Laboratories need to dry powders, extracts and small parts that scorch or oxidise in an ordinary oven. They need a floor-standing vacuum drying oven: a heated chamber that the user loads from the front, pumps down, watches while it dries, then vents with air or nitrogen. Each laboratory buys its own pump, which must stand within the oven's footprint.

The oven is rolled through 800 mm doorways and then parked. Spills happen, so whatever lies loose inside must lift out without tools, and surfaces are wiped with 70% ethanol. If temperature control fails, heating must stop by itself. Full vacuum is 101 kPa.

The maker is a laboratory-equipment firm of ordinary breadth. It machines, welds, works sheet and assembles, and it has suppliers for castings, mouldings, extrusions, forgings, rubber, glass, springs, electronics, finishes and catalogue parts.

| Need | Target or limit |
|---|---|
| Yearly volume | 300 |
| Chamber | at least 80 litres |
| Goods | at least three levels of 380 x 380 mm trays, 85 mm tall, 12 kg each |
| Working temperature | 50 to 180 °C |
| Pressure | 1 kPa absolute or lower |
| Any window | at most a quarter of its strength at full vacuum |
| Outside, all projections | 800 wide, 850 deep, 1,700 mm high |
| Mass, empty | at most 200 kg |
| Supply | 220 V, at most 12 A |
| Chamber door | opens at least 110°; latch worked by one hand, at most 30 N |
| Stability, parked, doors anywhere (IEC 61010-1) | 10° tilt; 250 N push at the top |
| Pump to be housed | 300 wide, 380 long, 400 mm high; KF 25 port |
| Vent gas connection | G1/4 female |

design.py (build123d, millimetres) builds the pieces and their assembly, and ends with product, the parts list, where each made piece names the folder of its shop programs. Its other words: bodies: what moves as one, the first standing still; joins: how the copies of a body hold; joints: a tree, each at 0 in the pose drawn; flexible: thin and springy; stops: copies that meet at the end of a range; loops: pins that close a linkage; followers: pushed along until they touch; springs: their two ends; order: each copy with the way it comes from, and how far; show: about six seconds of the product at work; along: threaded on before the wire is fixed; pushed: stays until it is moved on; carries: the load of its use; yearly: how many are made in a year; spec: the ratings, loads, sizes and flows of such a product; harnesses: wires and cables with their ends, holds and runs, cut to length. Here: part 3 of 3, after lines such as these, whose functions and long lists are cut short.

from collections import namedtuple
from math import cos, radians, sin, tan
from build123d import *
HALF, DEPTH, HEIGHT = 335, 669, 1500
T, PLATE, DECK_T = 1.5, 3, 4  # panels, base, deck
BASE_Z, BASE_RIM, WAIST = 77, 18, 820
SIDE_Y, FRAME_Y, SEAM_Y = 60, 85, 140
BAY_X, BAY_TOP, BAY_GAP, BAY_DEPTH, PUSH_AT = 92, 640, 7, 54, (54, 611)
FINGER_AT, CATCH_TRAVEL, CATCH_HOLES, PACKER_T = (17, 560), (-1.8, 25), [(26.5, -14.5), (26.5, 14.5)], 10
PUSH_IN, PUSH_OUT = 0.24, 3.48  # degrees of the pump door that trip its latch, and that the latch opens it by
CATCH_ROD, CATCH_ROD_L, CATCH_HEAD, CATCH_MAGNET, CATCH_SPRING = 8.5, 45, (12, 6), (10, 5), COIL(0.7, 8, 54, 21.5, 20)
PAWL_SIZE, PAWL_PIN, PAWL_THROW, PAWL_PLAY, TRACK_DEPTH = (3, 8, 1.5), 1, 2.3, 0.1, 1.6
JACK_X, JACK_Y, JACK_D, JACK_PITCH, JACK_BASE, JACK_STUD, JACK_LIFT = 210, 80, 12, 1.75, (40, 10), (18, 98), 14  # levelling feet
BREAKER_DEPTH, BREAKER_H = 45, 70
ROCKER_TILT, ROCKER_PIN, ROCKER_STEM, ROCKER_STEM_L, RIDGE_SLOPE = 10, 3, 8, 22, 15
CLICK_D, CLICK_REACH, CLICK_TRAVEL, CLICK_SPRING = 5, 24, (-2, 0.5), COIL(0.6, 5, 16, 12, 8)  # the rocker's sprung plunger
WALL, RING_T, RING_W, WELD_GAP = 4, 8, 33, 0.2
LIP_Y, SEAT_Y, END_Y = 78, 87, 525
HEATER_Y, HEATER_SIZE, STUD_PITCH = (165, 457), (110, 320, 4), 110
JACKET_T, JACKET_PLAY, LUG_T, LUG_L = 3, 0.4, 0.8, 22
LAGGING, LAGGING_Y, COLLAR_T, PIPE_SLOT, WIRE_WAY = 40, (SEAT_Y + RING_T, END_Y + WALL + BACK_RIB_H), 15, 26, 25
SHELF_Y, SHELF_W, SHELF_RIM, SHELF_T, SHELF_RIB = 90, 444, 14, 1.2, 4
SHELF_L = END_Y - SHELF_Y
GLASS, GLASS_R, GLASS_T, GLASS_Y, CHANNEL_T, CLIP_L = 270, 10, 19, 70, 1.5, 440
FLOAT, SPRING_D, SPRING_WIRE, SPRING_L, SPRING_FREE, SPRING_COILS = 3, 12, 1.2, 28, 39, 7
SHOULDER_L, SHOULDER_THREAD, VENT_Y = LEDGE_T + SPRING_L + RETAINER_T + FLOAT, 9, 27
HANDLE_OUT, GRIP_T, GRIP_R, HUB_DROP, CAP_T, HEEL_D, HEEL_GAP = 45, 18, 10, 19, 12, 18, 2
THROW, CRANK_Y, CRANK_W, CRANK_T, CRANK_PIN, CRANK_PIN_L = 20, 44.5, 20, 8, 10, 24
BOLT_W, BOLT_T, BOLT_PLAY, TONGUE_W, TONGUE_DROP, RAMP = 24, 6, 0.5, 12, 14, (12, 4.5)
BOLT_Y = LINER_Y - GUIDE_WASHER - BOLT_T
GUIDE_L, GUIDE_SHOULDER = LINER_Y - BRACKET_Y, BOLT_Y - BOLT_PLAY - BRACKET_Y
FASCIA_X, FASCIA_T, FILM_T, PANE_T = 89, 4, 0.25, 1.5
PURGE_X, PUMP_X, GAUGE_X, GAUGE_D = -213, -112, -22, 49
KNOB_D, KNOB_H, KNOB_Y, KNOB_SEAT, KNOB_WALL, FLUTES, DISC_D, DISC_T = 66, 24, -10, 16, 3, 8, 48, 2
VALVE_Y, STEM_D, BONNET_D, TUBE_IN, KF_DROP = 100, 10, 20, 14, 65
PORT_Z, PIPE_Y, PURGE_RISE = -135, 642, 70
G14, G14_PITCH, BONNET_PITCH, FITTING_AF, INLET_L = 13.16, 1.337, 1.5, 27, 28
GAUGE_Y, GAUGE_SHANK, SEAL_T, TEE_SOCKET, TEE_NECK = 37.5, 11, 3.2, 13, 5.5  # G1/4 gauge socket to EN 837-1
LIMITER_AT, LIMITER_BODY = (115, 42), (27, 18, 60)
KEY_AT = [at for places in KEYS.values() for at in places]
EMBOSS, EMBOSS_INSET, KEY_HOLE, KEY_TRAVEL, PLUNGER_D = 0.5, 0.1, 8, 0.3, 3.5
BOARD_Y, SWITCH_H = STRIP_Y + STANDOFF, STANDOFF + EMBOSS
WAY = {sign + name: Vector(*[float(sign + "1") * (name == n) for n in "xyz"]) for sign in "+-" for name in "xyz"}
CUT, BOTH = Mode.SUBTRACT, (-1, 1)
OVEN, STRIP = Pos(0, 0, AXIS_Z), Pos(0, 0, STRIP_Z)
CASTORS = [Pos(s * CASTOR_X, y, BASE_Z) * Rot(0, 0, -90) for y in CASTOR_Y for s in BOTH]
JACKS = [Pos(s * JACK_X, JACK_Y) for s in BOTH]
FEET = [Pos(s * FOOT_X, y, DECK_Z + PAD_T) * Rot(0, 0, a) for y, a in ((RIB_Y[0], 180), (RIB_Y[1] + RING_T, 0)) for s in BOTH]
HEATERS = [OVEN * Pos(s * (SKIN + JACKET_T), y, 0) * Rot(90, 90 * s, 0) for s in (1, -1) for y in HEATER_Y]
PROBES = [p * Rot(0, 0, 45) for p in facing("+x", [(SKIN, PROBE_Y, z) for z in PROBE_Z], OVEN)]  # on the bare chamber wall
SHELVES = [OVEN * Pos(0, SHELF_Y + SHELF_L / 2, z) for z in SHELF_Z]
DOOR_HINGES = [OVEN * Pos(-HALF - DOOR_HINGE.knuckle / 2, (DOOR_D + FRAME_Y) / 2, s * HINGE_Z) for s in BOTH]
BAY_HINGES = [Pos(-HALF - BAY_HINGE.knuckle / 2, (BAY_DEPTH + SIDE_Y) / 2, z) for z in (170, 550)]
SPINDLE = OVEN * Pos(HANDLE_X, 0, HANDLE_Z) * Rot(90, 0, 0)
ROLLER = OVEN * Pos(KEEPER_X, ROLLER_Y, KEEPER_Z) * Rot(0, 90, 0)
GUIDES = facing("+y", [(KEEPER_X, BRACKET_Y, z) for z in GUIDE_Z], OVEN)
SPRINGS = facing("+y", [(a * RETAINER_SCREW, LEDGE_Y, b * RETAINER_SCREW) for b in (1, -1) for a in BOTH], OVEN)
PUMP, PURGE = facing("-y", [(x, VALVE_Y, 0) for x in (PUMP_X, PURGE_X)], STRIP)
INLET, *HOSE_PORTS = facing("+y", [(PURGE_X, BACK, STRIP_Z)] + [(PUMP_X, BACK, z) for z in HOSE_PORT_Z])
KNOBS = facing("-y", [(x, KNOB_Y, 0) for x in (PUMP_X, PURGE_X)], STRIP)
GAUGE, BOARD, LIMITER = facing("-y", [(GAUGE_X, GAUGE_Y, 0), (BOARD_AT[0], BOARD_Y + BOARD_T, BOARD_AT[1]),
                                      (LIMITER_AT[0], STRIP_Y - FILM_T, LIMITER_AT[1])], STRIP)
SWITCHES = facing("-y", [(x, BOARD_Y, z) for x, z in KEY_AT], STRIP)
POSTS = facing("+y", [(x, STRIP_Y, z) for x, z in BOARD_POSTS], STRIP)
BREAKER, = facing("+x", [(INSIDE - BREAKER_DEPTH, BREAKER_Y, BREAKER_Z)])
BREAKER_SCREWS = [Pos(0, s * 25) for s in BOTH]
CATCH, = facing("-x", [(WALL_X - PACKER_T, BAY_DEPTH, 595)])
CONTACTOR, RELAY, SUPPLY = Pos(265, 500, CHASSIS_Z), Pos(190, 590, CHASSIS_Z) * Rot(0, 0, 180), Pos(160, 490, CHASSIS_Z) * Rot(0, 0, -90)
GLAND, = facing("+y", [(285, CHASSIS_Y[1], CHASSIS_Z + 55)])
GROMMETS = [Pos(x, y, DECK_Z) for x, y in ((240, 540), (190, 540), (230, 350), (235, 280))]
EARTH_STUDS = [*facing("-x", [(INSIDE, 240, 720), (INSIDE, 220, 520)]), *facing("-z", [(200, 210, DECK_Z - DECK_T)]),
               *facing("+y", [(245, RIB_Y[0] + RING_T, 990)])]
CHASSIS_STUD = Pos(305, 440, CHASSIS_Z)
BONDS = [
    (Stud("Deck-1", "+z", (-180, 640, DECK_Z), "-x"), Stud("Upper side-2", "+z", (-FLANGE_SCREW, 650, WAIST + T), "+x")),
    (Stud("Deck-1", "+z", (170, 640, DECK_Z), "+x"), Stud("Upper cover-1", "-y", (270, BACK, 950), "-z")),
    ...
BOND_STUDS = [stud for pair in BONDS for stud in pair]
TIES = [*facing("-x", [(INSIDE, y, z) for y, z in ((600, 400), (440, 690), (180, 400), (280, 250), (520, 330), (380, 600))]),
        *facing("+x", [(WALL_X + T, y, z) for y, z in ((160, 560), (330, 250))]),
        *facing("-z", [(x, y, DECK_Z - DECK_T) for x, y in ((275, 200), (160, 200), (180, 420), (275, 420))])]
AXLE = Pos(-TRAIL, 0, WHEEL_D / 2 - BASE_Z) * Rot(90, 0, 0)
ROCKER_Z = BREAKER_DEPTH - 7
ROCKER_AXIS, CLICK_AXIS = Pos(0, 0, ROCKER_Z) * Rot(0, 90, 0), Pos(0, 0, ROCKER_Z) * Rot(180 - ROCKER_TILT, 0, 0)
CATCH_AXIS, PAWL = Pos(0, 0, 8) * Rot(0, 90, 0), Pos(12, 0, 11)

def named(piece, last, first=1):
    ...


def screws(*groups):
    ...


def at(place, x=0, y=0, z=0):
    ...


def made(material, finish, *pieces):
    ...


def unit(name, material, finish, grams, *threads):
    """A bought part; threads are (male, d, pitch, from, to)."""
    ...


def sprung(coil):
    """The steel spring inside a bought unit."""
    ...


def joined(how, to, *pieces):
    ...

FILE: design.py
def put(way, travel, *pieces):
    return {"put": list(pieces), "from": list(WAY.get(way, way)), "travel": travel}


def led(path, *pieces):
    return {"put": list(pieces), "path": path}


def bond_studs(*pieces):
    return [put(-WAY[s.way], 20, f"Bond stud-{k}") for k, s in enumerate(BOND_STUDS, 1) if s.on in pieces]


def bond_nuts(*pieces):
    return [put(s.way, 20, f"Earth nut-{k}") for k, s in enumerate(BOND_STUDS, len(EARTH_STUDS) + 2) if s.on in pieces]


def group(name, way, travel, first, *steps):
    """A sub-assembly, built aside and then put in."""
    return [{"group": name, "steps": [{"put": [first]}, *steps]}, put(way, travel, "@" + name)]


def joint(name, kind, on, where, way, travel=None, **more):
    return {"name": name, "type": kind, "on": on, "moves": name, "at": where, "axis": list(WAY.get(way, way)), **({"range": travel} if travel else {}), **more}


def act(name, moves, grip, where, by, *curve):
    return {"act": name, "joint": moves, "from": curve[0][0], "to": curve[-1][0], "grip": grip, "at": where, "hold": "Base-1", "by": by,
            "curve": curve, "source": "worked"}


WHITE, GREY, DARK = "#dcdfe0 paint", "#9a9ca3 paint", "#62646c plastic"
STEEL, STAINLESS = "steel DC01", "stainless steel 304"
JACK_TURN = 360 * JACK_LIFT / JACK_PITCH
FOUR, OUTWARD = range(1, 5), ("+x", "-z", "-x", "+z")
OPEN, SEALED = {"handle": 90, "door": 120}, {"pump valve": 90, "purge valve": 90}
PUMP_UNIT = "angle ball valve DN16 for vacuum, 316, O-ring backed PTFE seats, quarter turn, 1.5 N m, 25 mm compression end, KF25, panel mount"
PURGE_UNIT = "angle ball valve DN8 for vacuum, 316, PTFE seats, quarter turn, 0.7 N m, 10 mm compression ends, panel mount"
GAUGE_UNIT = "back-entry vacuum gauge 50, -1 to 0 bar, G1/4, stainless"
BREAKER_UNIT = f"earth leakage circuit breaker and mains switch, 2-pole 250 V 15 A 30 mA, 6.3 mm tabs, 12 N; {sprung(CLICK_SPRING)}"
CASTOR_UNIT = "low heavy-duty swivel castor, 55 x 28 cast nylon, plate 62 x 62 x 4, 200 kg"
HINGE_UNIT, BAY_UNIT = "butt hinge 85 x 84 x 3, stainless, 45 kg a pair", "butt hinge 60 x 56 x 2, stainless, 15 kg a pair"
CATCH_UNIT = f"screw-on magnetic push latch 66 x 40 with a 12 mm head, 25 mm travel, 20 N; {sprung(CATCH_SPRING)}"
TACT_UNIT = "tact switch 6 x 6 x 10.5, 2.5 N, 12 V 50 mA"
BONNET = (True, BONNET_D, BONNET_PITCH, [0, 0, VALVE_Y - SIDE_Y], [0, 0, VALVE_Y - SIDE_Y + 10])


# Wiring; every lead to the control strip has a loop that lets it come 100 forward
def terminal(on, where, out, row="+x", pitch=10, by="ferrule"):
    return {"on": on, "by": by, "at": where, "out": list(WAY.get(out, out)), "row": list(WAY[row]), "pitch": pitch}


def earth(k, out, row):
    return terminal(f"Earth stud-{k}", at(EARTH_STUDS[k - 1], z=1), out, row, by="ring M4")


def tie(k, along, radius):
    return {"tie": f"Tie mount-{k}", "at": at(TIES[k - 1], z=5 + radius), "along": list(WAY[along])}


def fork(where, along):
    return {"at": where, "along": list(WAY[along])}


def tied(*via):
    return {"via": via, "cover": "ties"}


def harness(name, ends, holds, runs, wires=(), cables=(), after="Gauge-1"):
    return {"name": name, "after": after, "ends": ends, "holds": holds, "runs": runs, "wires": wires, "cables": cables}


def bond(k, length, *via):
    ends = {end: terminal(f"Bond stud-{2 * k + n}", list(s.at), s.out, s.way, by="ring M4") for end, n, s in zip(("cabinet", "panel"), (-1, 0), BONDS[k - 1])}
    return harness(f"Panel bond {k}", ends, {}, [["cabinet", length, *via, "panel"]], [["PE", "cabinet.1", "panel.1", EARTH]])


def probe_lead(name, k, reader, holds, length, *run):
    probe, grommet = PROBES[k - 1], GROMMETS[k - 1]
    out = tuple(-Plane(probe).y_dir)
    return harness(name, {"probe": terminal(f"Thermocouple-{k}", at(probe, 0, -LUG_L, 3.5), out, by="lead"), "reader": reader}, holds,
                   [["probe", length, at(probe, 0, -LUG_L - 25, 8), at(grommet, z=LAGGING + 30), at(grommet, z=-20), *run, "reader"]],
                   cables=[{"kind": "2x0.22 PTFE thermocouple cable", "d": 3, "from": "probe", "to": "reader",
                            "cores": [["K+", "1", "1", "green", 0], ["K-", "2", "2", "white", 0]]}])


LIVE, NEUTRAL, EARTH = [f"1.5 mm2 {colour} 600 V" for colour in ("brown", "blue", "green-yellow")]
HEATER_CHAIN = (("h2", "h1", 7.5), ("h1", "h3", 5), ("h3", "h4", 2.5))
BRANCHES = (("right", 150, 2, 1), ("right", 135, 4, -1), ("left", 150, 1, -1), ("left", 150, 3, 1))  # fork, length, foot, its side
HARNESSES = [
    harness("Mains cord",
            {"wall": {"by": "open", "at": [200, 900, 5], "out": [1, 0, 0]}, "cores": {"by": "strip", "at": [322, 340, 690], "along": [0, -1, 0]},
             "line": terminal("Breaker-1", at(BREAKER, 0, BREAKER_H / 2, 18), "+z", "+y", 18, "spade 6.3"), "pe": earth(1, "+y", "-x")},
            {"gland": {"by": "Cable gland-1", "at": at(GLAND, z=9), "along": [0, -1, 0]}, "low": tie(1, "+z", 4.3), "high": tie(2, "-y", 4.3)},
            [["wall", 350, [285, 790, 110], "gland", 265, [300, 600, 240], "low", 405, [320, 570, 640], "high", 105, "cores"],
             tied("cores", 250, [308, 170, 685], "line"), ["cores", 265, [275, 290, 700], [285, 310, 750], "pe"]],
            [["L", "cores.1", "line.1", LIVE, 10.2], ["N", "cores.2", "line.2", NEUTRAL, 10.2], ["PE", "cores.3", "pe.1", EARTH]],
            [{"kind": "3x1.5 mains cable", "d": 8.4, "from": "wall", "to": "cores",
              "cores": [["L", "1", "1", "brown", 10.2], ["N", "2", "2", "blue", 10.2], ["PE", "3", "3", "green-yellow", 0]]}]),
    harness("Mains",
            {"load": terminal("Breaker-1", at(BREAKER, 0, -BREAKER_H / 2, 18), "-z", "+y", 18, "spade 6.3"), "pe": earth(2, "-z", "-x"),
             "contactor": terminal("Contactor-1", at(CONTACTOR, 8, -29, 48), "-y"),
             "supply": terminal("Power supply-1", at(SUPPLY, 31.25, 12, 14), "-y", pitch=8),
             "chassis": terminal("Chassis earth stud-1", at(CHASSIS_STUD), "-y", "+z", by="ring M4")},
            {"high": tie(3, "-z", 3.3), "low": tie(4, "+y", 3.3), "fork": fork([285, 360, 205], "+y")},
            [["pe", 130, [315, 205, 465], "high"], tied("load", 170, "high", 205, "low", 110, "fork", 115, "contactor"), ["fork", 105, "chassis"],
             tied("fork", 170, [215, 405, 175], "supply")],
            [["L1", "load.1", "contactor.1", LIVE, 10.2], ["N1", "load.2", "contactor.2", NEUTRAL, 10.2], ["PE", "pe.1", "chassis.1", EARTH],
             ["L1", "contactor.1", "supply.3", LIVE, 0.2], ["N1", "contactor.2", "supply.2", NEUTRAL, 0.2], ["PE", "chassis.1", "supply.1", EARTH]]),
    harness("Heaters",
            {"contactor": terminal("Contactor-1", at(CONTACTOR, 8, 29, 48), "+y"),
             "relay": terminal("Solid state relay-1", at(RELAY, -30, 0, 18), "+x", "+y", 28),
             **{f"h{k}": terminal(f"Heater-{k}", at(p, 0, -HEATER_SIZE[1] / 2, 14), "-z", "+y", 14, "screw") for k, p in enumerate(HEATERS, 1)}},
            {"fork": fork([270, 575, 235], "+z"), "low": tie(5, "+z", 2.3), "high": tie(6, "+z", 2.3),
             "right": fork([140, 320, 880], "-x"), "left": fork([-120, 312, 880], "-x"),
             **{f"f{k}": {"tie": f"Chamber foot-{foot}", "at": at(FEET[foot - 1], s * 15, WALL + 3.2, 70), "along": [1, 0, 0]}
                for k, (_, _, foot, s) in enumerate(BRANCHES, 1)}},
            [["contactor", 75, "fork"], tied("relay", 105, "fork", 135, "low", 330, [310, 450, 465], "high"),
             # Above the deck the sleeves are glass fibre and the ties stainless
             {"via": ["high", 420, at(GROMMETS[2], z=-40), at(GROMMETS[2], z=LAGGING + 10), "right", 270, "left"], "cover": "white sleeve"},
             *[{"via": [side, length, at(FEET[foot - 1], s * 48, WALL + 6, 66), f"f{k}", 145, f"h{k}"], "cover": "white sleeve"}
               for k, (side, length, foot, s) in enumerate(BRANCHES, 1)]],
            [["L2", "contactor.1", "relay.1", "1.5 mm2 brown PTFE", 10], ["HEAT", "relay.2", "h2.1", "1.5 mm2 brown PTFE", 10],
             ["N2", "contactor.2", "h2.2", "1.5 mm2 blue PTFE", 10],
             *[[net, f"{a}.{pin}", f"{b}.{pin}", f"1.5 mm2 {colour} PTFE", amps] for a, b, amps in HEATER_CHAIN
               for net, pin, colour in (("HEAT", 1, "brown"), ("N2", 2, "blue"))]]),
    harness("Control",
            {"board": {"board": "Board-1", "ref": "J1"}, "supply": terminal("Power supply-1", at(SUPPLY, 31.25, -16, 14), "-y", pitch=8),
             "relay": terminal("Solid state relay-1", at(RELAY, 30, 0, 18), "-x", "+y", 25),
             "coil": terminal("Contactor-1", at(CONTACTOR, -13, 29, 20), "+y", pitch=9)},
            {"high": tie(7, "-z", 2.4), "low": tie(8, "+y", 2.4), "front": fork([112, 400, 200], "+y"), "rear": fork([115, 520, 185], "+y")},
            [{"via": ["board", 400, [255, 85, 680], [215, 190, 660], "high", 405, "low", 95, "front"], "cover": "braid"}, ["front", 85, "supply"],
             tied("front", 125, "rear", 100, "relay"),
             ["rear", 160, [200, 550, 175], "coil"]],
            [["+24V", "board.1", "supply.1", "AWG22 red", 0.3], ["GND", "board.2", "supply.2", "AWG22 black", 0.3],
             ["+24V", "board.3", "relay.1", "AWG22 orange", 0.02], ["RELAY", "board.4", "relay.2", "AWG22 white", 0.02],
             ["SAFE", "board.5", "coil.1", "AWG22 violet", 0.13], ["COIL", "board.6", "coil.2", "AWG22 grey", 0.13]]),
    harness("Limiter",
            {"board": {"board": "Board-1", "ref": "J2"}, "limiter": terminal("Overheat limiter-1", at(LIMITER, 0, -4.5, -LIMITER_BODY[2]), "+y", pitch=5)}, {},
            [["board", 130, [145, 105, 762], "limiter"]],
            [[net, f"board.{k}", f"limiter.{k}", f"AWG22 {colour}", 0.13]
             for k, net, colour in zip(FOUR, ("+24V", "GND", "+24V", "SAFE"), ("red", "black", "orange", "violet"))], after="Overheat limiter-1"),
    probe_lead("Control probe", 1, {"board": "Board-1", "ref": "J3", "by": "screw"},
               {"rear": tie(12, "-y", 1.6), "deck": tie(9, "-y", 1.6)}, 550, "rear", 230, "deck", 310, [245, 130, 705]),
    probe_lead("Limiter probe", 2, terminal("Overheat limiter-1", at(LIMITER, 0, 4.5, -LIMITER_BODY[2]), "+y", pitch=5, by="screw"),
               {"rear": tie(11, "-y", 1.6), "deck": tie(10, "-y", 1.6)}, 470, "rear", 230, "deck", 270, [185, 135, 715]),
    bond(1, 125), bond(2, 190), bond(3, 250), bond(4, 350, [215, 95, 200]), bond(5, 80), bond(6, 290, [205, 95, 690], [140, 70, 725]),
    harness("Chamber bond", {"deck": earth(3, "+y", "-z"), "rib": earth(4, "-z", "+y")}, {},
            [["deck", 260, at(GROMMETS[3], 0, -20, -25), at(GROMMETS[3]), at(GROMMETS[3], z=LAGGING + 10), "rib"]],
            [["PE", "deck.1", "rib.1", "1.5 mm2 green-yellow PTFE"]])]

product = {
    "name": "Vacuum drying oven",
    "yearly": 300,
    "pieces": {
        **made(STEEL, WHITE, "Base", "Left side", "Right side", "Partition", "Breaker bracket", "Lower cover", "Upper cover", "Pump door",
               "Fixed panel", "Panel strap", "Front frame", "Upper side", "Roof", "Door pan", "Door liner", "Door ledge", "Door stile", "Reveal",
               "Roof rail", "Door rail", "Glass clip", "Glass frame", "Latch cover", "Bulkhead", "Chassis rail"),
        **made("mild steel S235", WHITE, "Deck", "Front bearer", "Rear bearer", "Hinge plate", "Keeper plate", "Ledge pad", "Spindle bracket",
               "Stop block"),
        **made("structural steel S355", "zinc steel", "Crank", "Latch bolt"),
        **made("alloy steel 42CrMo4", "zinc steel", "Spindle"),
        **made(STEEL, GREY, "Strip panel", "Strip cover"),
        **made(STAINLESS, "stainless", "Head trim", "Side trim", "Chamber", "Chamber back", "Chamber flange", "Corner rib", "Back rib",
               "Chamber foot", "Heater clamp", "Rail", "Shelf", "Shelf rib", "Pump pipe", "Gauge pipe", "Purge pipe", "Gauge tee",
               "Gauge line", "Inlet pipe", "Glass spring", "Keeper"),
        **made("brass C360", "nickel", "Bolt guide", "Roller"),
        **made("brass C360", "brass", "Knob hub"),
        **made("aluminium 1050-H14", "aluminium", "Heat spreader"),
        **made("mica sheet", "#b9ab8c plastic", "Foot pad"),
        **made("mineral wool", "#e6dfc8 felt", "Side insulation", "Top insulation", "Floor insulation", "Back insulation", "Port insulation"),
        **made("ceramic fibre board", "#e6dfc8 felt", "Front insulation"),
        **made("silicone", "#b8474a rubber", "Gasket"),
        **made("silicone", "light grey rubber", "Glass channel"),
        **made("silicone", "black rubber", "Shield gasket"),
        **made("PC", "clear #30363c", "Shield", "Display pane"),
        **made("aluminium 6061-T6", WHITE, "Handle"),
        **made("aluminium 6063-T6", GREY, "Sill"),
        **made("aluminium 6063-T6", "aluminium", "Latch packer"),
        **made("aluminium 5052-H32", "aluminium", "Chassis"),
        **made("acetal (POM)", "#dcdfe0 plastic", "Rose"),
        **made("ABS", "#d2d5d0 plastic", "End cap"),
        **made("ABS", "#c3c2b6 plastic", "Knob"),
        **made("ABS", "#6f7d7f plastic", "Knob cap"),
        **made("ABS", DARK, "Valve fascia"),
        **made("polyester film", DARK, "Push pad"),
        **made("PET", DARK, "Overlay"),
        **made("resin", "#c8cdd4 plastic", "Handle cap"),
        **made("FR4", "black plastic", "Board"),
        "Door glass": unit("toughened, heat-soaked safety glass pane EN 14179, 540 x 540 x 19, ground edges, 120 MPa", "soda-lime glass", "clear", 13800),
        "Tact switch": unit(TACT_UNIT, "PA6", "black plastic", 0.3),
        "Tact plunger": unit(TACT_UNIT, "PA6", "black plastic", 0.1),
        "Pump valve": unit(PUMP_UNIT, "stainless steel 316", "stainless", 750, BONNET),
        "Pump valve ball": unit(PUMP_UNIT, "stainless steel 316", "stainless", 120, (False, 4, 0.7, [0, 0, 126], [0, 0, 114])),
        "Purge valve": unit(PURGE_UNIT, "stainless steel 316", "stainless", 380, BONNET),
        "Purge valve ball": unit(PURGE_UNIT, "stainless steel 316", "stainless", 90, (False, 4, 0.7, [0, 0, 126], [0, 0, 114])),
        "Pump elbow": unit("union elbow, 25 mm compression ends, 316", "stainless steel 316", "stainless", 390),
        "Gauge elbow": unit("union elbow, 10 mm compression ends, 316", "stainless steel 316", "stainless", 130),
        "Pump hose": unit("corrugated stainless vacuum hose, 25 mm tube ends, 460 long", "stainless steel 316", "stainless", 220),
        "Purge port": unit("bulkhead connector, G1/4 female to 10 mm compression, M20 x 1.5, 316", "stainless steel 316", "stainless", 95,
                           (True, BONNET_D, BONNET_PITCH, [0, 0, 0], [0, 0, 12]), (False, G14, G14_PITCH, [0, 0, 12], [0, 0, -2])),
        "Gauge seal": unit("profile sealing ring for G1/4 gauges, EN 837-1, 5.4 x 9.3 x 3.2, copper", "copper", "copper", 1),
        "Panel nut": unit("panel nut M20 x 1.5", "brass", "nickel", 12, (False, BONNET_D, BONNET_PITCH, [0, 0, 0], [0, 0, 5])),
        "Gauge": unit(GAUGE_UNIT, "stainless steel 316", "chrome", 90, (True, G14, G14_PITCH, [0, 0, 0], [0, 0, 1 - GAUGE_SHANK])),
        "Gauge dial": unit(GAUGE_UNIT, "aluminium", "white paint", 2),
        "Gauge glass": unit(GAUGE_UNIT, "glass", "clear", 5),
        "Gauge pointer": unit(GAUGE_UNIT, "aluminium", "black paint", 0.2),
        "Heater": unit("mica plate heater 220 V 550 W, 320 x 110, ceramic terminal", STAINLESS, "stainless", 550),
        "Thermocouple": unit("surface thermocouple probe K with a 7 x 12 x 2 ring, cable, 260 C", STAINLESS, "stainless", 4),
        "Overheat limiter": unit("overheat cut-out with thumbwheels, type K input, 24 V 1 W, latching relay, snap-in", "PC V0", "black plastic", 45),
        "Breaker": unit(BREAKER_UNIT, "PA6-GF30 V0", "black plastic", 140, *[(False, 4, 0.7, at(p), at(p, z=9)) for p in BREAKER_SCREWS]),
        "Breaker rocker": unit(BREAKER_UNIT, "PA6-GF30 V0", "black plastic", 5),
        "Breaker plunger": unit(BREAKER_UNIT, "PBT-GF30 V0", "white plastic", 0.4),
        "Breaker spring": unit(BREAKER_UNIT, "spring steel", "zinc steel", 0.3),
        "DIN rail": unit("top-hat rail 35 x 7.5, 96 long", "mild steel S235", "zinc steel", 32),
        "Contactor": unit("contactor 3-pole 20 A AC-1, coil 24 V DC 3 W, rail clip", "PA6-GF30 V0", "light grey plastic", 180),
        "Rail stop": unit("end clamp for 35 mm rail, 8 wide, rail clip", "PA6 V0", "grey plastic", 8),
        "Solid state relay": unit("solid state relay 25 A, 24 to 380 V AC, control 3 to 32 V DC, finger-safe", "aluminium", "black plastic", 105),
        "Power supply": unit("enclosed power supply 24 V 15 W, fused, 62.5 x 51 x 28", "aluminium", "aluminium", 130,
                             *[(False, 3, 0.5, [s * 19.5, 0, 0], [s * 19.5, 0, 4]) for s in BOTH]),
        "Cable gland": unit("cable gland M20 x 1.5, cable 7 to 13 mm, nylon", "PA6", "black plastic", 10, (True, 20, 1.5, [0, 0, 0], [0, 0, -9])),
        "Gland nut": unit("gland locknut M20 x 1.5, nylon", "PA6", "black plastic", 2, (False, 20, 1.5, [0, 0, 0], [0, 0, 6])),
        "Grommet": unit("silicone grommet for a 20 mm hole, 20 x 12, 4 mm panel", "silicone", "black rubber", 2) | {"flexible": True},

        "Hose grommet": unit("rubber grommet for a 60 mm hole, 60 x 52, 1.5 mm panel", "rubber EPDM", "black rubber", 12) | {"flexible": True},
        "Tie mount": unit("self-adhesive cable tie mount 20 x 20", "PA6", "white plastic", 1),
        "Door hinge": unit(HINGE_UNIT, STAINLESS, "stainless", 160),
        "Door hinge leaf": unit(HINGE_UNIT, STAINLESS, "stainless", 120),
        "Bay hinge": unit(BAY_UNIT, STAINLESS, "stainless", 55),
        "Bay hinge leaf": unit(BAY_UNIT, STAINLESS, "stainless", 40),
        "Push latch": unit(CATCH_UNIT, "ABS", "grey plastic", 12),
        "Push latch plunger": unit(CATCH_UNIT, "acetal (POM)", "white plastic", 3),
        "Push latch pawl": unit(CATCH_UNIT, STAINLESS, "stainless", 0.3),
        "Push latch magnet": unit(CATCH_UNIT, "NdFeB N42", "nickel", 2.9),
        "Push latch spring": unit(CATCH_UNIT, "spring steel", "zinc steel", 1.5),
        "Castor plate": unit(CASTOR_UNIT, "mild steel S235", "zinc steel", 180),
        "Castor fork": unit(CASTOR_UNIT, "mild steel S235", "zinc steel", 260),
        "Castor wheel": unit(CASTOR_UNIT, "PA6", "black plastic", 75),
        "Levelling foot": unit("levelling foot M12 x 80, fixed steel base 40 with a rubber pad, 500 kg", "mild steel S235", "zinc steel", 160,
                               (True, JACK_D, JACK_PITCH, *[[0, 0, z] for z in JACK_STUD])),
        "Spindle bush": unit("polymer collar bearing 12 x 14 x 9, collar 20 x 1", "acetal (POM)", "grey plastic", 1),
        "Shim ring": unit("shim ring DIN 988, 12 x 18 x 1", "spring steel", "blackened steel", 1),
        "Disc springs": unit("disc spring DIN 2093 C, 25 x 12.2 x 0.7, six in series: 9.6 free, 440 N at 7.5", "spring steel", "blackened steel",
                             12),  # drawn as one ring
        "Crank washer": unit("large washer ISO 7093 M5", STAINLESS, "stainless", 1.5),
        "Shoulder bolt": unit("hexagon head shoulder bolt 8 x 35, M6", STAINLESS, "stainless", 22,
                              (True, 6, 1, [0, 0, -SHOULDER_L], [0, 0, -SHOULDER_L - SHOULDER_THREAD])),
        "Weld stud": unit("weld stud M5 x 16, ISO 13918 PT, A2", STAINLESS, "stainless", 2, (True, 5, 0.8, [0, 0, 2], [0, 0, 16])),
        "Clamp nut": unit("serrated flange nut M5, A2, DIN 6923", STAINLESS, "stainless", 2, (False, 5, 0.8, [0, 0, 0], [0, 0, 5])),
        "Foot nut": unit("serrated flange nut M8, class 8, DIN 6923", "steel, class 8", "zinc steel", 8, (False, 8, 1.25, [0, 0, 0], [0, 0, 8])),
        "Earth stud": unit("weld stud M4 x 10, ISO 13918 PT, A2", STAINLESS, "stainless", 1, (True, 4, 0.7, [0, 0, 1], [0, 0, 10])),
        "Earth nut": unit("toothed flange lock nut M4, A2", STAINLESS, "stainless", 1.4, (False, 4, 0.7, [0, 0, 0], [0, 0, 4.6])),
        **{piece: {"bought": size} for piece, size in {
            "Crank pin": "ISO2338 10x24", "Crank screw": "ISO4762 M5x10", "Handle screw": "ISO4762 M5x20", "Roller pin": "ISO2338 4x22",
            "Slide washer": "NYLON M8", "Guide screw": "ISO7045 M4x40", "Clinch nut": "CLINCH M4", "Long screw": "ISO7045 M4x10",
            "Short screw": "ISO7045 M4x8", "Hinge screw": "ISO7045 M5x10", "Small screw": "ISO7045 M3x5", "Tapping screw": "TAPPING 4.2x9.5",
            "Rose screw": "TAPPING 3.5x9.5", "Shell screw": "TAPPING 4.2x13", "Standoff": "STANDOFF M3x10", "Castor bolt": "ISO4017 M6x16",
            "Catch screw": "TAPPING 3.5x19", "Supply screw": "ISO7045 M3x4", "Foot bolt": "ISO4017 M8x30", "Foot washer": "ISO7089 M8",
            "Chassis earth stud": "STUD M4x12", "Bond stud": "STUD M4x12", "Lock nut": "ISO4035 M12"}.items()}},
    "bodies": {
        "cabinet": ["Base-1"],
        "door": ["Door pan-1", "Door liner-1", *named("Door ledge", 2), *named("Door stile", 2), *named("Reveal", 2), *named("Hinge plate", 2),
                 "Shield-1", "Shield gasket-1", *named("Long screw", 6), *named("Clinch nut", 6), *named("Ledge pad", 4), *named("Shoulder bolt", 4),
                 *named("Glass spring", 4), "Rose-1", *named("Rose screw", 2), "Spindle bracket-1", *named("Stop block", 2), "Spindle bush-1",
                 "Shim ring-1", "Disc springs-1", *named("Bolt guide", 2), *named("Slide washer", 2), "Latch cover-1", *named("Guide screw", 2),
                 *named("Door hinge leaf", 2), *named("Hinge screw", 6), *named("Door rail", 2),
                 *screws("left reveal", "right reveal", "upper ledge", "lower ledge")],
        "glass": ["Glass frame-1", "Door glass-1", *named("Glass channel", 4), *named("Glass clip", 4), *screws("glass")],
        "handle": ["Handle-1", "Handle cap-1", "Handle screw-1", "Spindle-1", "Crank-1", "Crank pin-1", "Crank washer-1", "Crank screw-1"],
        "bolt": ["Latch bolt-1"],
        "roller": ["Roller-1"],
        "pump valve": ["Pump valve ball-1", "Knob hub-1", "Knob-1", "Knob cap-1", "Long screw-7"],
        "purge valve": ["Purge valve ball-1", "Knob hub-2", "Knob-2", "Knob cap-2", "Long screw-8"],
        "pointer": ["Gauge pointer-1"],
        "breaker": ["Breaker rocker-1", "Breaker spring-1"],
        "breaker plunger": ["Breaker plunger-1"],
        "pump door": ["Pump door-1", "Push pad-1", *named("Bay hinge leaf", 2), *screws("bay door leaves")],
        "push latch": ["Push latch plunger-1", "Push latch magnet-1"],
        "latch pawl": ["Push latch pawl-1"],
        **{f"shelf {k}": [f"Shelf-{k}", f"Shelf rib-{k}"] for k in FOUR},
        **{f"swivel {k}": [f"Castor fork-{k}"] for k in FOUR},
        **{f"wheel {k}": [f"Castor wheel-{k}"] for k in FOUR},
        **{f"foot {k}": [f"Levelling foot-{k}"] for k in (1, 2)},
        **{f"lock nut {k}": [f"Lock nut-{k}"] for k in (1, 2)},
        **{f"key {k}": [plunger] for k, plunger in enumerate(named("Tact plunger", len(KEY_AT)), 1)}},
    "joins": [
        # Cabinet, shell and doors: spot welds where sheets lap, TIG at edges, plates and blocks; studs by capacitor discharge
        *[[wall, floor, "weld"] for wall in ("Left side-1", "Right side-1", "Partition-1") for floor in ("Base-1", "Deck-1")],
        *joined("weld", "Base-1", "Front bearer-1", "Rear bearer-1"),
        *joined("weld", "Right side-1", "Breaker bracket-1", *named("Earth stud", 2)),
        ["Earth stud-3", "Deck-1", "weld"], ["Chassis rail-1", "Partition-1", "weld"],
        *joined("weld", "Fixed panel-1", *named("Panel strap", 2)),
        *joined("weld", "Front frame-1", *named("Upper side", 2), *named("Hinge plate", 4, 3), "Keeper plate-1"),
        *joined("weld", "Roof-1", *named("Upper side", 2)), *joined("weld", "Roof rail-1", "Front frame-1", "Roof-1"),
        *joined("weld", "Door pan-1", "Door liner-1", "Spindle bracket-1", *named("Door ledge", 2), *named("Door stile", 2), *named("Hinge plate", 2),
                *named("Door rail", 2)),
        *joined("weld", "Door liner-1", *named("Door ledge", 2)),
        *joined("weld", "Spindle bracket-1", *named("Stop block", 2)),
        *[[f"Ledge pad-{k}", f"Door ledge-{(k + 1) // 2}", "weld"] for k in FOUR],
        *[[f"Shelf rib-{k}", f"Shelf-{k}", "weld"] for k in FOUR],
        # TIG welds in the chamber and its pipes; its studs by capacitor discharge
        *joined("weld", "Chamber-1", "Chamber back-1", "Chamber flange-1", *named("Rail", 8), *named("Corner rib", 8), *named("Weld stud", 14)),
        *[[f"Corner rib-{k + 1}", f"Corner rib-{(k + 2) % 8 + 1}", "weld"] for k in range(8)],
        *[[f"Chamber foot-{k}", f"Corner rib-{rib}", "weld"] for k, rib in zip(FOUR, (5, 3, 6, 4))],
        *joined("weld", "Corner rib-3", "Earth stud-4"),
        *joined("weld", "Chamber back-1", "Pump pipe-1", "Gauge pipe-1", *named("Back rib", 2)),
        *joined("weld", "Gauge tee-1", "Gauge line-1", "Purge pipe-1"),
        # The gauge's bezel is crimped; compression nuts swage ferrules onto the pipes and can be undone
        ["Gauge-1", "Gauge glass-1", "crimp"], ["Pump elbow-1", "Pump pipe-1", "crimp"], *joined("crimp", "Pump hose-1", "Pump elbow-1", "Pump valve-1"),
        ["Gauge elbow-1", "Gauge pipe-1", "crimp"], ["Gauge elbow-1", "Gauge line-1", "crimp"], ["Purge valve-1", "Purge pipe-1", "crimp"],
        *joined("crimp", "Inlet pipe-1", "Purge valve-1", "Purge port-1"),
        ["Gasket-1", "Chamber-1", "press"],  # stretched on by hand, and kept by the trim over its foot
        *joined("press", "Door pan-1", *named("Clinch nut", 6)),
        *joined("press", "Strip panel-1", *named("Standoff", len(POSTS))),
        ["Spindle bush-1", "Spindle bracket-1", "press"], ["Crank pin-1", "Crank-1", "press"], ["Roller pin-1", "Keeper-1", "press"],
        ["Chassis earth stud-1", "Chassis-1", "press"], *[[f"Bond stud-{k}", s.on, "press"] for k, s in enumerate(BOND_STUDS, 1)],
        *joined("solder", "Board-1", *named("Tact switch", 8)),
        # Removable thread-locker on the screws that turn or shake
        ["Long screw-7", "Pump valve ball-1", "glue"], ["Long screw-8", "Purge valve ball-1", "glue"],
        *joined("glue", "Spindle-1", "Handle screw-1", "Crank screw-1"), *joined("glue", "Spindle bracket-1", *named("Guide screw", 2)),
        *[[f"Shoulder bolt-{k}", f"Ledge pad-{k}", "glue"] for k in FOUR],
        *joined("glue", "Front bearer-1", *named("Castor bolt", 8)), *joined("glue", "Rear bearer-1", *named("Castor bolt", 16, 9)),
        *joined("glue", "Strip panel-1", "Valve fascia-1", "Overlay-1", "Sill-1"), ["Display pane-1", "Overlay-1", "glue"],
        # The caps over screws sit on adhesive pads and are prised off for service
        ["Knob cap-1", "Knob-1", "glue"], ["Knob cap-2", "Knob-2", "glue"], ["Handle cap-1", "Handle-1", "glue"],
        ["Push pad-1", "Pump door-1", "glue"],
        *joined("glue", "Right side-1", *named("Tie mount", 6)),
        *joined("glue", "Partition-1", *named("Tie mount", 8, 7)),
        *joined("glue", "Deck-1", *named("Tie mount", 12, 9)),
        ["Overheat limiter-1", "Strip panel-1", "snap"], *joined("clamp", "DIN rail-1", "Contactor-1", *named("Rail stop", 2)),
        *joined("clamp", "Door glass-1", *named("Glass channel", 4)),
        # Self-adhesive foil tape, not drawn, closes the lagging's seams and is slit for service
        *joined("glue", "Floor insulation-1", "Port insulation-1", *named("Side insulation", 2), *named("Front insulation", 2)),
        *joined("glue", "Top insulation-1", "Back insulation-1", *named("Side insulation", 2), *named("Front insulation", 2)),
        *joined("glue", "Back insulation-1", "Port insulation-1", *named("Side insulation", 2)),
        ["Floor insulation-1", "Deck-1", "rests"]],
    "joints": [
        joint("door", "hinge", "cabinet", at(DOOR_HINGES[0]), "-z", [0, 180], after={"handle": 90}, holds_by="hand"),
        joint("handle", "hinge", "door", at(SPINDLE), "-y", [0, 90], holds_by=["Disc springs-1", "Crank-1"]),
        joint("bolt", "slide", "door", at(GUIDES[0], z=GUIDE_SHOULDER + BOLT_T / 2), "+z", [0, THROW]),
        joint("roller", "hinge", "cabinet", at(ROLLER), "+x"),
        # The glass also tilts on its springs, and lifts off the gasket if purging overfills the chamber
        joint("glass", "slide", "door", at(OVEN, y=GLASS_Y), "+y", [-FLOAT, FLOAT], holds_by="load"),
        joint("pump valve", "hinge", "cabinet", at(PUMP), "+y", [0, 90], holds_by=["Pump valve-1", "Pump valve ball-1"]),
        joint("purge valve", "hinge", "cabinet", at(PURGE), "+y", [0, 90], holds_by=["Purge valve-1", "Purge valve ball-1"]),
        joint("pointer", "hinge", "cabinet", at(GAUGE, z=32), "-y", [0, 270], holds_by="load"),
        joint("breaker", "hinge", "cabinet", at(BREAKER, z=ROCKER_Z), "+y", [0, 2 * ROCKER_TILT], holds_by=["Breaker plunger-1", "Breaker-1"]),
        joint("breaker plunger", "slide", "breaker", at(BREAKER * CLICK_AXIS, z=CLICK_SPRING.fitted), tuple(Plane(BREAKER * CLICK_AXIS).z_dir),
              list(CLICK_TRAVEL)),
        # The plunger's magnet holds the pump door shut; open, it swings freely
        joint("pump door", "hinge", "cabinet", at(BAY_HINGES[0]), "-z", [-PUSH_IN, 180], holds_by=["Push latch magnet-1", "Pump door-1"]),
        joint("push latch", "slide", "cabinet", at(CATCH * CATCH_AXIS), "-y", list(CATCH_TRAVEL), holds_by=["Push latch pawl-1", "Push latch plunger-1"]),
        # Grease keeps the pawl where the heart cam leaves it
        joint("latch pawl", "slide", "cabinet", at(CATCH * PAWL), "-z", [-PAWL_THROW, PAWL_THROW]),
        *[joint(f"shelf {k}", "slide", "cabinet", at(p), "-y", [0, SHELF_L], after=OPEN, comes_out=True) for k, p in enumerate(SHELVES, 1)],
        *[joint(f"swivel {k}", "hinge", "cabinet", at(p), "+z") for k, p in enumerate(CASTORS, 1)],
        *[joint(f"wheel {k}", "hinge", f"swivel {k}", at(p * AXLE), "+x") for k, p in enumerate(CASTORS, 1)],
        *[joint(f"foot {k}", "screw", "cabinet", at(p, z=BASE_Z + PLATE), "+z", [0, JACK_TURN], pitch=JACK_PITCH, after={f"lock nut {k}": JACK_TURN},
                holds_by=[f"Lock nut-{k}", "Base-1"]) for k, p in enumerate(JACKS, 1)],
        *[joint(f"lock nut {k}", "screw", f"foot {k}", at(p, z=BASE_Z), "-z", [0, JACK_TURN], pitch=JACK_PITCH) for k, p in enumerate(JACKS, 1)],
        *[joint(f"key {k}", "slide", "cabinet", at(p), "+y", [0, KEY_TRAVEL]) for k, p in enumerate(SWITCHES, 1)]],
    "loops": [{"type": "slot", "between": ["bolt", "handle"], "at": at(SPINDLE, 0, -THROW, -BOLT_Y - BOLT_T / 2), "axis": [0, 1, 0], "along": [1, 0, 0]}],
    # The pawl keeps the latch's plunger in until the door has been pushed
    "followers": [{"joint": "push latch", "between": ["Push latch plunger-1", "Pump door-1"], "toward": 1},
                  {"joint": "latch pawl", "between": ["Push latch pawl-1", "Push latch plunger-1"], "pushed": True},
                  {"joint": "breaker plunger", "between": ["Breaker plunger-1", "Breaker-1"], "toward": 1}],
    "stops": [{"joint": "handle", "at": 0, "between": ["Crank-1", "Stop block-1"]},
              {"joint": "handle", "at": 90, "between": ["Crank-1", "Stop block-2"]},
              *[{"joint": "breaker", "at": end, "between": ["Breaker rocker-1", "Breaker-1"]} for end in (0, 2 * ROCKER_TILT)],
              {"joint": "glass", "at": FLOAT, "between": ["Glass frame-1", "Shoulder bolt-1"]},
              *[{"joint": f"shelf {k}", "at": 0, "between": [f"Shelf-{k}", "Chamber back-1"]} for k in FOUR]],
    "springs": [*[{"copy": f"Glass spring-{k}", "from": ["door", at(p)], "to": ["glass", at(p, z=SPRING_L)]} for k, p in enumerate(SPRINGS, 1)],
                {"copy": "Breaker spring-1", "from": ["breaker", at(BREAKER * CLICK_AXIS)],
                 "to": ["breaker plunger", at(BREAKER * CLICK_AXIS, z=CLICK_SPRING.fitted)]},
                {"copy": "Push latch spring-1", "from": ["cabinet", at(CATCH * CATCH_AXIS, z=CATCH_ROD_L + CATCH_SPRING.fitted)],
                 "to": ["push latch", at(CATCH * CATCH_AXIS, z=CATCH_ROD_L)]}],
    "order": [
        {"put": ["Base-1"]}, put("+z", 40, "Front bearer-1", "Rear bearer-1"),
        *group("partition", "+z", 40, "Partition-1", put("+x", 20, "Chassis rail-1"), *bond_studs("Partition-1")),
        *group("deck", "+z", 60, "Deck-1", *bond_studs("Deck-1"), put("-z", 20, "Earth stud-3")), put("-x", 80, "Left side-1"),
        *group("right side", "+x", 80, "Right side-1", put("-x", 60, "Breaker bracket-1", *named("Earth stud", 2))),
        *[put("-z", 30, f"Castor plate-{k}", f"Castor fork-{k}", f"Castor wheel-{k}") for k in FOUR], put("-z", 90, *named("Castor bolt", 16)),
        *[step for k in (1, 2) for step in group(f"foot {k}", "-z", 30, f"Levelling foot-{k}", put("+z", 30, f"Lock nut-{k}"))],
        put("+z", 20, *named("Grommet", 4)), put("-x", 80, *named("Tie mount", 6)), put("+x", 20, *named("Tie mount", 8, 7)),
        put("-z", 20, *named("Tie mount", 12, 9)),
        put("-z", 90, "Breaker-1", "Breaker rocker-1", "Breaker plunger-1", "Breaker spring-1"), put("-x", 20, *named("Short screw", 4, 3)),
        *group("electrics", "-y", 720, "Chassis-1", put("-z", 20, "Chassis earth stud-1"), put("+z", 90, "Solid state relay-1", "Power supply-1"),
               *group("contactor", "+z", 90, "DIN rail-1", put("+x", 80, "Contactor-1"), put("-x", 30, "Rail stop-1"), put("+x", 30, "Rail stop-2")),
               put("+z", 40, *screws("electrics")), put("-z", 20, *named("Supply screw", 2)), put("+y", 20, "Cable gland-1"), put("-y", 20, "Gland nut-1")),
        put("+z", 40, *screws("chassis")), put("+z", 60, "Floor insulation-1"), put("+z", 60, "Port insulation-1", *named("Foot pad", 4)),
        *group("chamber", "+z", 300, "Chamber-1", put("-y", 460, *named("Rail", 8)),
               put("-y", 40, "Chamber flange-1"), put("+y", 40, "Chamber back-1"), put("+y", 40, *named("Back rib", 2)),
               *[put(way, 300, *named("Corner rib", 2 * k, 2 * k - 1)) for k, way in zip(FOUR, ((1, 0, 1), (1, 0, -1), (-1, 0, -1), (-1, 0, 1)))],
               put("-z", 60, *named("Chamber foot", 4)), put("+y", 20, "Earth stud-4"),
               put("+x", 50, *named("Weld stud", 6), *named("Weld stud", 14, 13)), put("-x", 50, *named("Weld stud", 12, 7)),
               put("+y", 20, "Pump pipe-1", "Gauge pipe-1"),
               put("+x", 270, *named("Heat spreader", 2)), put("-x", 270, *named("Heat spreader", 4, 3)),
               put("+x", 50, *named("Heater", 2)), put("-x", 50, *named("Heater", 4, 3)),
               put("+x", 50, *named("Heater clamp", 2)), put("-x", 50, *named("Heater clamp", 4, 3)),
               put("+x", 50, *named("Thermocouple", 2)), put("+x", 50, *named("Clamp nut", 6), *named("Clamp nut", 14, 13)),
               put("-x", 50, *named("Clamp nut", 12, 7))),
        *[led([(0, 0, 40), (60 * (-1) ** k, 0, 0)], f"Foot {piece}-{k}") for piece in ("washer", "bolt") for k in FOUR],
        put("-z", 30, *named("Foot nut", 4)),
        put("-z", 30, "Pump elbow-1", "Gauge elbow-1"), put("-y", 30, "Pump hose-1"), put("-y", 120, "Pump valve-1", "Pump valve ball-1"),
        *group("gauge line", "-y", 30, "Gauge tee-1", put("+y", 20, "Gauge line-1"), put("+z", 20, "Purge pipe-1")),
        put("-z", 30, "Purge valve-1", "Purge valve ball-1"),
        *group("bulkhead", "-y", 100, "Bulkhead-1", *bond_studs("Bulkhead-1")), put("-y", 100, *screws("bulkhead"), *named("Panel nut", 3)),
        put("+y", 30, "Inlet pipe-1"), put("+y", 30, "Purge port-1"), put("-y", 30, "Gauge seal-1"),
        put("-y", 60, "Gauge-1", "Gauge dial-1", "Gauge pointer-1", "Gauge glass-1"),
        put("-x", 20, *named("Earth nut", 2)), put("-z", 20, "Earth nut-3"), put("+z", 100, "Earth nut-5"), put("+y", 20, "Earth nut-4"),
        *bond_nuts("Deck-1", "Partition-1", "Bulkhead-1"), put("-y", 40, *named("End cap", 2)), put("-y", 80, *screws("end caps")),
        *group("control strip", "-y", 120, "Strip panel-1", put("-y", 20, *named("Standoff", len(POSTS))), *bond_studs("Strip panel-1"),
               put("-y", 20, "Sill-1"), put("-y", 20, "Valve fascia-1", "Overlay-1"), put("+y", 60, "Display pane-1"),
               *group("controller", "+y", 60, "Board-1", *[put("-y", 20, f"Tact switch-{k}", f"Tact plunger-{k}") for k in range(1, 9)]),
               put("+y", 50, *named("Small screw", len(POSTS))), put("-y", 70, "Overheat limiter-1"), *bond_nuts("Strip panel-1")),
        put("-y", 70, *screws("strip")), put("-y", 30, *named("Knob hub", 2)),
        put("-y", 30, *named("Knob", 2)), put("-y", 30, *named("Long screw", 8, 7)), put("-y", 20, *named("Knob cap", 2)),
        put("+x", 270, "Front insulation-1"), put("-x", 270, "Front insulation-2"),
        put("+z", 620, *named("Side insulation", 2)), put("+z", 420, "Back insulation-1"), put("+z", 40, "Top insulation-1"),
        *group("shell", "-y", 720, "Front frame-1", put("+x", 40, *named("Hinge plate", 4, 3)), put("-x", 40, "Keeper plate-1"), put("-z", 40, "Roof rail-1"),
               put("+y", 40, *named("Upper side", 2)), *bond_studs("Upper side-2"), put("+z", 40, "Roof-1")), *bond_nuts("Upper side-2"),
        led([(0, 0, -30), (40, 0, 0)], *named("Shell screw", 3)), led([(0, 0, -30), (-40, 0, 0)], *named("Shell screw", 6, 4)),
        put("+z", 30, "Strip cover-1"), put("+z", 30, *named("Short screw", 8, 7), *screws("strip cover")),
        put("-y", 30, "Gasket-1"), put("-y", 30, *named("Head trim", 2)), put("-y", 30, *named("Side trim", 2)), put("-y", 30, *screws("trim")),
        *group("keeper", "-y", 30, "Keeper-1", put("-y", 20, "Roller-1"), put("+x", 30, "Roller pin-1")), put("-y", 50, *named("Short screw", 2)),
        *[step for k in FOUR for step in group(f"shelf {k}", "-y", 480, f"Shelf-{k}", put("-z", 20, f"Shelf rib-{k}"))],
        {"group": "door", "steps": [
               {"put": ["Door pan-1"]}, put("+y", 80, *named("Clinch nut", 6), *named("Door rail", 2), *named("Hinge plate", 2)),
               *[step for k in (1, 2) for step in group(f"ledge {k}", "+y", 80, f"Door ledge-{k}", put("-y", 20, *named("Ledge pad", 2 * k, 2 * k - 1)))],
               put("-z", 20, *screws("upper ledge")), put("+z", 20, *screws("lower ledge")), put("+y", 80, *named("Door stile", 2)),
               *group("bearing", "+y", 80, "Spindle bracket-1", put("+y", 20, *named("Stop block", 2))), put("+y", 20, "Door liner-1"),
               put("-y", 20, "Shield gasket-1"), put("-y", 20, "Shield-1"), put("-y", 20, *named("Long screw", 6)),
               put("-y", 20, "Rose-1"), put("+y", 80, *named("Rose screw", 2), "Spindle bush-1"), put("-y", 80, "Spindle-1"),
               put("-y", 30, "Handle-1"), put("-y", 40, "Handle screw-1"), put("-y", 20, "Handle cap-1"),
               put("+y", 40, "Shim ring-1"), put("+y", 40, "Disc springs-1"), *group("crank", "+y", 40, "Crank-1", put("+y", 30, "Crank pin-1")),
               put("+y", 30, "Crank washer-1"), put("+y", 40, "Crank screw-1", *named("Bolt guide", 2)), put("+y", 20, "Latch bolt-1"),
               put("+y", 20, *named("Slide washer", 2)), put("+y", 20, "Latch cover-1"), put("+y", 80, *named("Guide screw", 2), *named("Reveal", 2)),
               put("-x", 20, *screws("right reveal")), put("+x", 20, *screws("left reveal")), put("+y", 40, *named("Glass spring", 4)),
               *group("glass", "+y", 40, "Door glass-1", *[put(way, 20, f"Glass channel-{k}") for k, way in zip(FOUR, OUTWARD)],
                      put("+y", 20, "Glass frame-1"), put("-y", 30, *named("Glass clip", 4)), put("+y", 20, *screws("glass"))),
               put("+y", 50, *named("Shoulder bolt", 4))]}, led([(0, 0, THROW), (0, -60, 0)], "@door"),
        *[put("-x", 30, f"Door hinge-{k}", f"Door hinge leaf-{k}") for k in (1, 2)], put("-x", 30, *named("Hinge screw", 12)),
        *group("fixed panel", "-y", 100, "Fixed panel-1", put("+y", 40, *named("Panel strap", 2)), *bond_studs("Panel strap-2"),
               *bond_nuts("Panel strap-2")),
        put("+x", 20, "Short screw-6", *screws("right side")), put("-x", 20, "Short screw-5", *screws("partition")),
        put("-x", 20, "Latch packer-1"), put("-x", 20, "Push latch-1", "Push latch plunger-1", "Push latch pawl-1", "Push latch magnet-1", "Push latch spring-1"),
        put("-x", 30, *named("Catch screw", 2)),
        put("-y", 70, "Pump door-1"), put("-y", 20, "Push pad-1"),
        *[put("-x", 30, f"Bay hinge-{k}", f"Bay hinge leaf-{k}") for k in (1, 2)], put("-x", 30, *screws("bay door leaves", "bay side leaves")),
        *[step for c in ("Lower cover-1", "Upper cover-1") for step in group(c[:-2].lower(), "+y", 40, c, *bond_studs(c), *bond_nuts(c))],
        put("+y", 20, *screws("lower cover", "upper cover"), "Panel nut-4", *named("Hose grommet", 2))],
    "show": [{"move": {"handle": 90}, "seconds": 0.5}, {"move": {"door": 120}, "seconds": 1}, {"move": {"shelf 3": 140}, "seconds": 0.6},
             {"move": {"shelf 3": 0}, "seconds": 0.6}, {"move": {"door": 0}, "seconds": 1}, {"move": {"handle": 0}, "seconds": 0.5},
             {"move": {"purge valve": 90}, "seconds": 0.5}, {"move": {"pointer": 265, "glass": FLOAT}, "seconds": 1},
             {"move": {"pump valve": 90}, "seconds": 0.5}, {"light": True, "seconds": 0.6}],
    "carries": [{"on": [f"Shelf-{k}"], "newtons": 150} for k in FOUR],
    "harnesses": HARNESSES,
    "spec": {
        "size": [None, None, HEIGHT], "grams": 197000, "volts": 220, "watts": 2200, "range_c": [40, 200],
        "hot": dict.fromkeys(named("Heater", 4), 240),
        "mates": [["Pump valve-1", "KF 25"], ["Purge port-1", "G1/4"]],
        "wetted": ["Chamber-1", "Chamber back-1", "Door glass-1", "Gasket-1", "Pump pipe-1", "Gauge pipe-1", "Purge pipe-1", "Gauge tee-1",
                   "Gauge line-1", "Gauge elbow-1", "Pump elbow-1", "Pump hose-1", "Gauge seal-1", "Pump valve-1", "Purge valve-1", "Gauge-1",
                   *named("Rail", 8), *named("Shelf", 4), *named("Shelf rib", 4)],
        "meets": ["water", "ethanol"],
        "loads": [{"in": "Chamber-1", "bar": -1}, {"joint": "handle", "newtons": 150},
                  {"on": "Handle-1", "newtons": 300, "way": [0, -1, 0], "at": at(SPINDLE, 0, -85, HANDLE_OUT - GRIP_T)}],
        "work": [{"drive": "handle", "by": "hand", "out": "bolt", "travel": THROW}],
        "flows": [{"of": "air", "bar": 1, "in": inlet, "out": outlet, "bore": bore, "open": SEALED | {valve: 0}, "shut": SEALED} for valve, inlet, outlet, bore in (
            ("pump valve", at(OVEN, PUMP_X, END_Y + 10, PORT_Z), at(PUMP, y=15 - KF_DROP), 16),
            ("purge valve", at(INLET, z=-5), at(OVEN, GAUGE_X, END_Y + 10, PORT_Z), 6))],
        "acts": [
            act("lid latch", "handle", "Handle-1", at(SPINDLE, 0, -130, HANDLE_OUT - GRIP_T / 2),
                [["Disc springs-1", "Crank-1"], ["Latch bolt-1", "Roller-1"]], (0, 11), (45, 15), (90, 13)),
            act("door", "door", "Handle-1", at(SPINDLE, 0, -85, HANDLE_OUT - GRIP_T / 2), ["gasket's tack", "hinge friction"], (0, 15), (3, 3), (120, 2)),
            act("drawer", "shelf 3", "Shelf-3", at(SHELVES[2], 60, -SHELF_L / 2, SHELF_RIM / 2), [["Shelf-3", "Rail-3"], ["Shelf-3", "Rail-7"]],
                (0, 6), (5, 5), (140, 5)),
            act("shut the purge valve", "purge valve", "Knob-2", at(KNOBS[1], z=KNOB_H / 2), ["friction inside the bought valve"],
                (0, 700), (10, 500), (90, 600)),
            act("shut the pump valve", "pump valve", "Knob-1", at(KNOBS[0], z=KNOB_H / 2), ["friction inside the bought valve"],
                (0, 1500), (10, 1100), (90, 1300)),
            act("key press", "key 6", "Tact plunger-6", at(SWITCHES[5], z=SWITCH_H), ["embossed film", "switch's dome"],
                (0, 0.5), (0.2, 3.5), (KEY_TRAVEL, 2.5)),
            act("switch off", "breaker", "Breaker rocker-1", at(BREAKER, 0, -9, ROCKER_Z + 5.6), ["Breaker spring-1", ["Breaker plunger-1", "Breaker-1"]],
                (0, 12), (8, 10.5), (12, -3), (2 * ROCKER_TILT, -5)),
            act("trip the push latch", "pump door", "Push pad-1", [PUSH_AT[0], -FILM_T, PUSH_AT[1]], ["Push latch spring-1"],
                (0, 11), (-PUSH_IN, 12)),
            act("open the pump bay", "pump door", "Pump door-1", [BAY_X - BAY_GAP, FINGER_AT[0] - 9, FINGER_AT[1]],
                ["Push latch magnet-1"], (PUSH_OUT, 20), (4, 3), (8, 0.2), (100, 0.2))]},
}
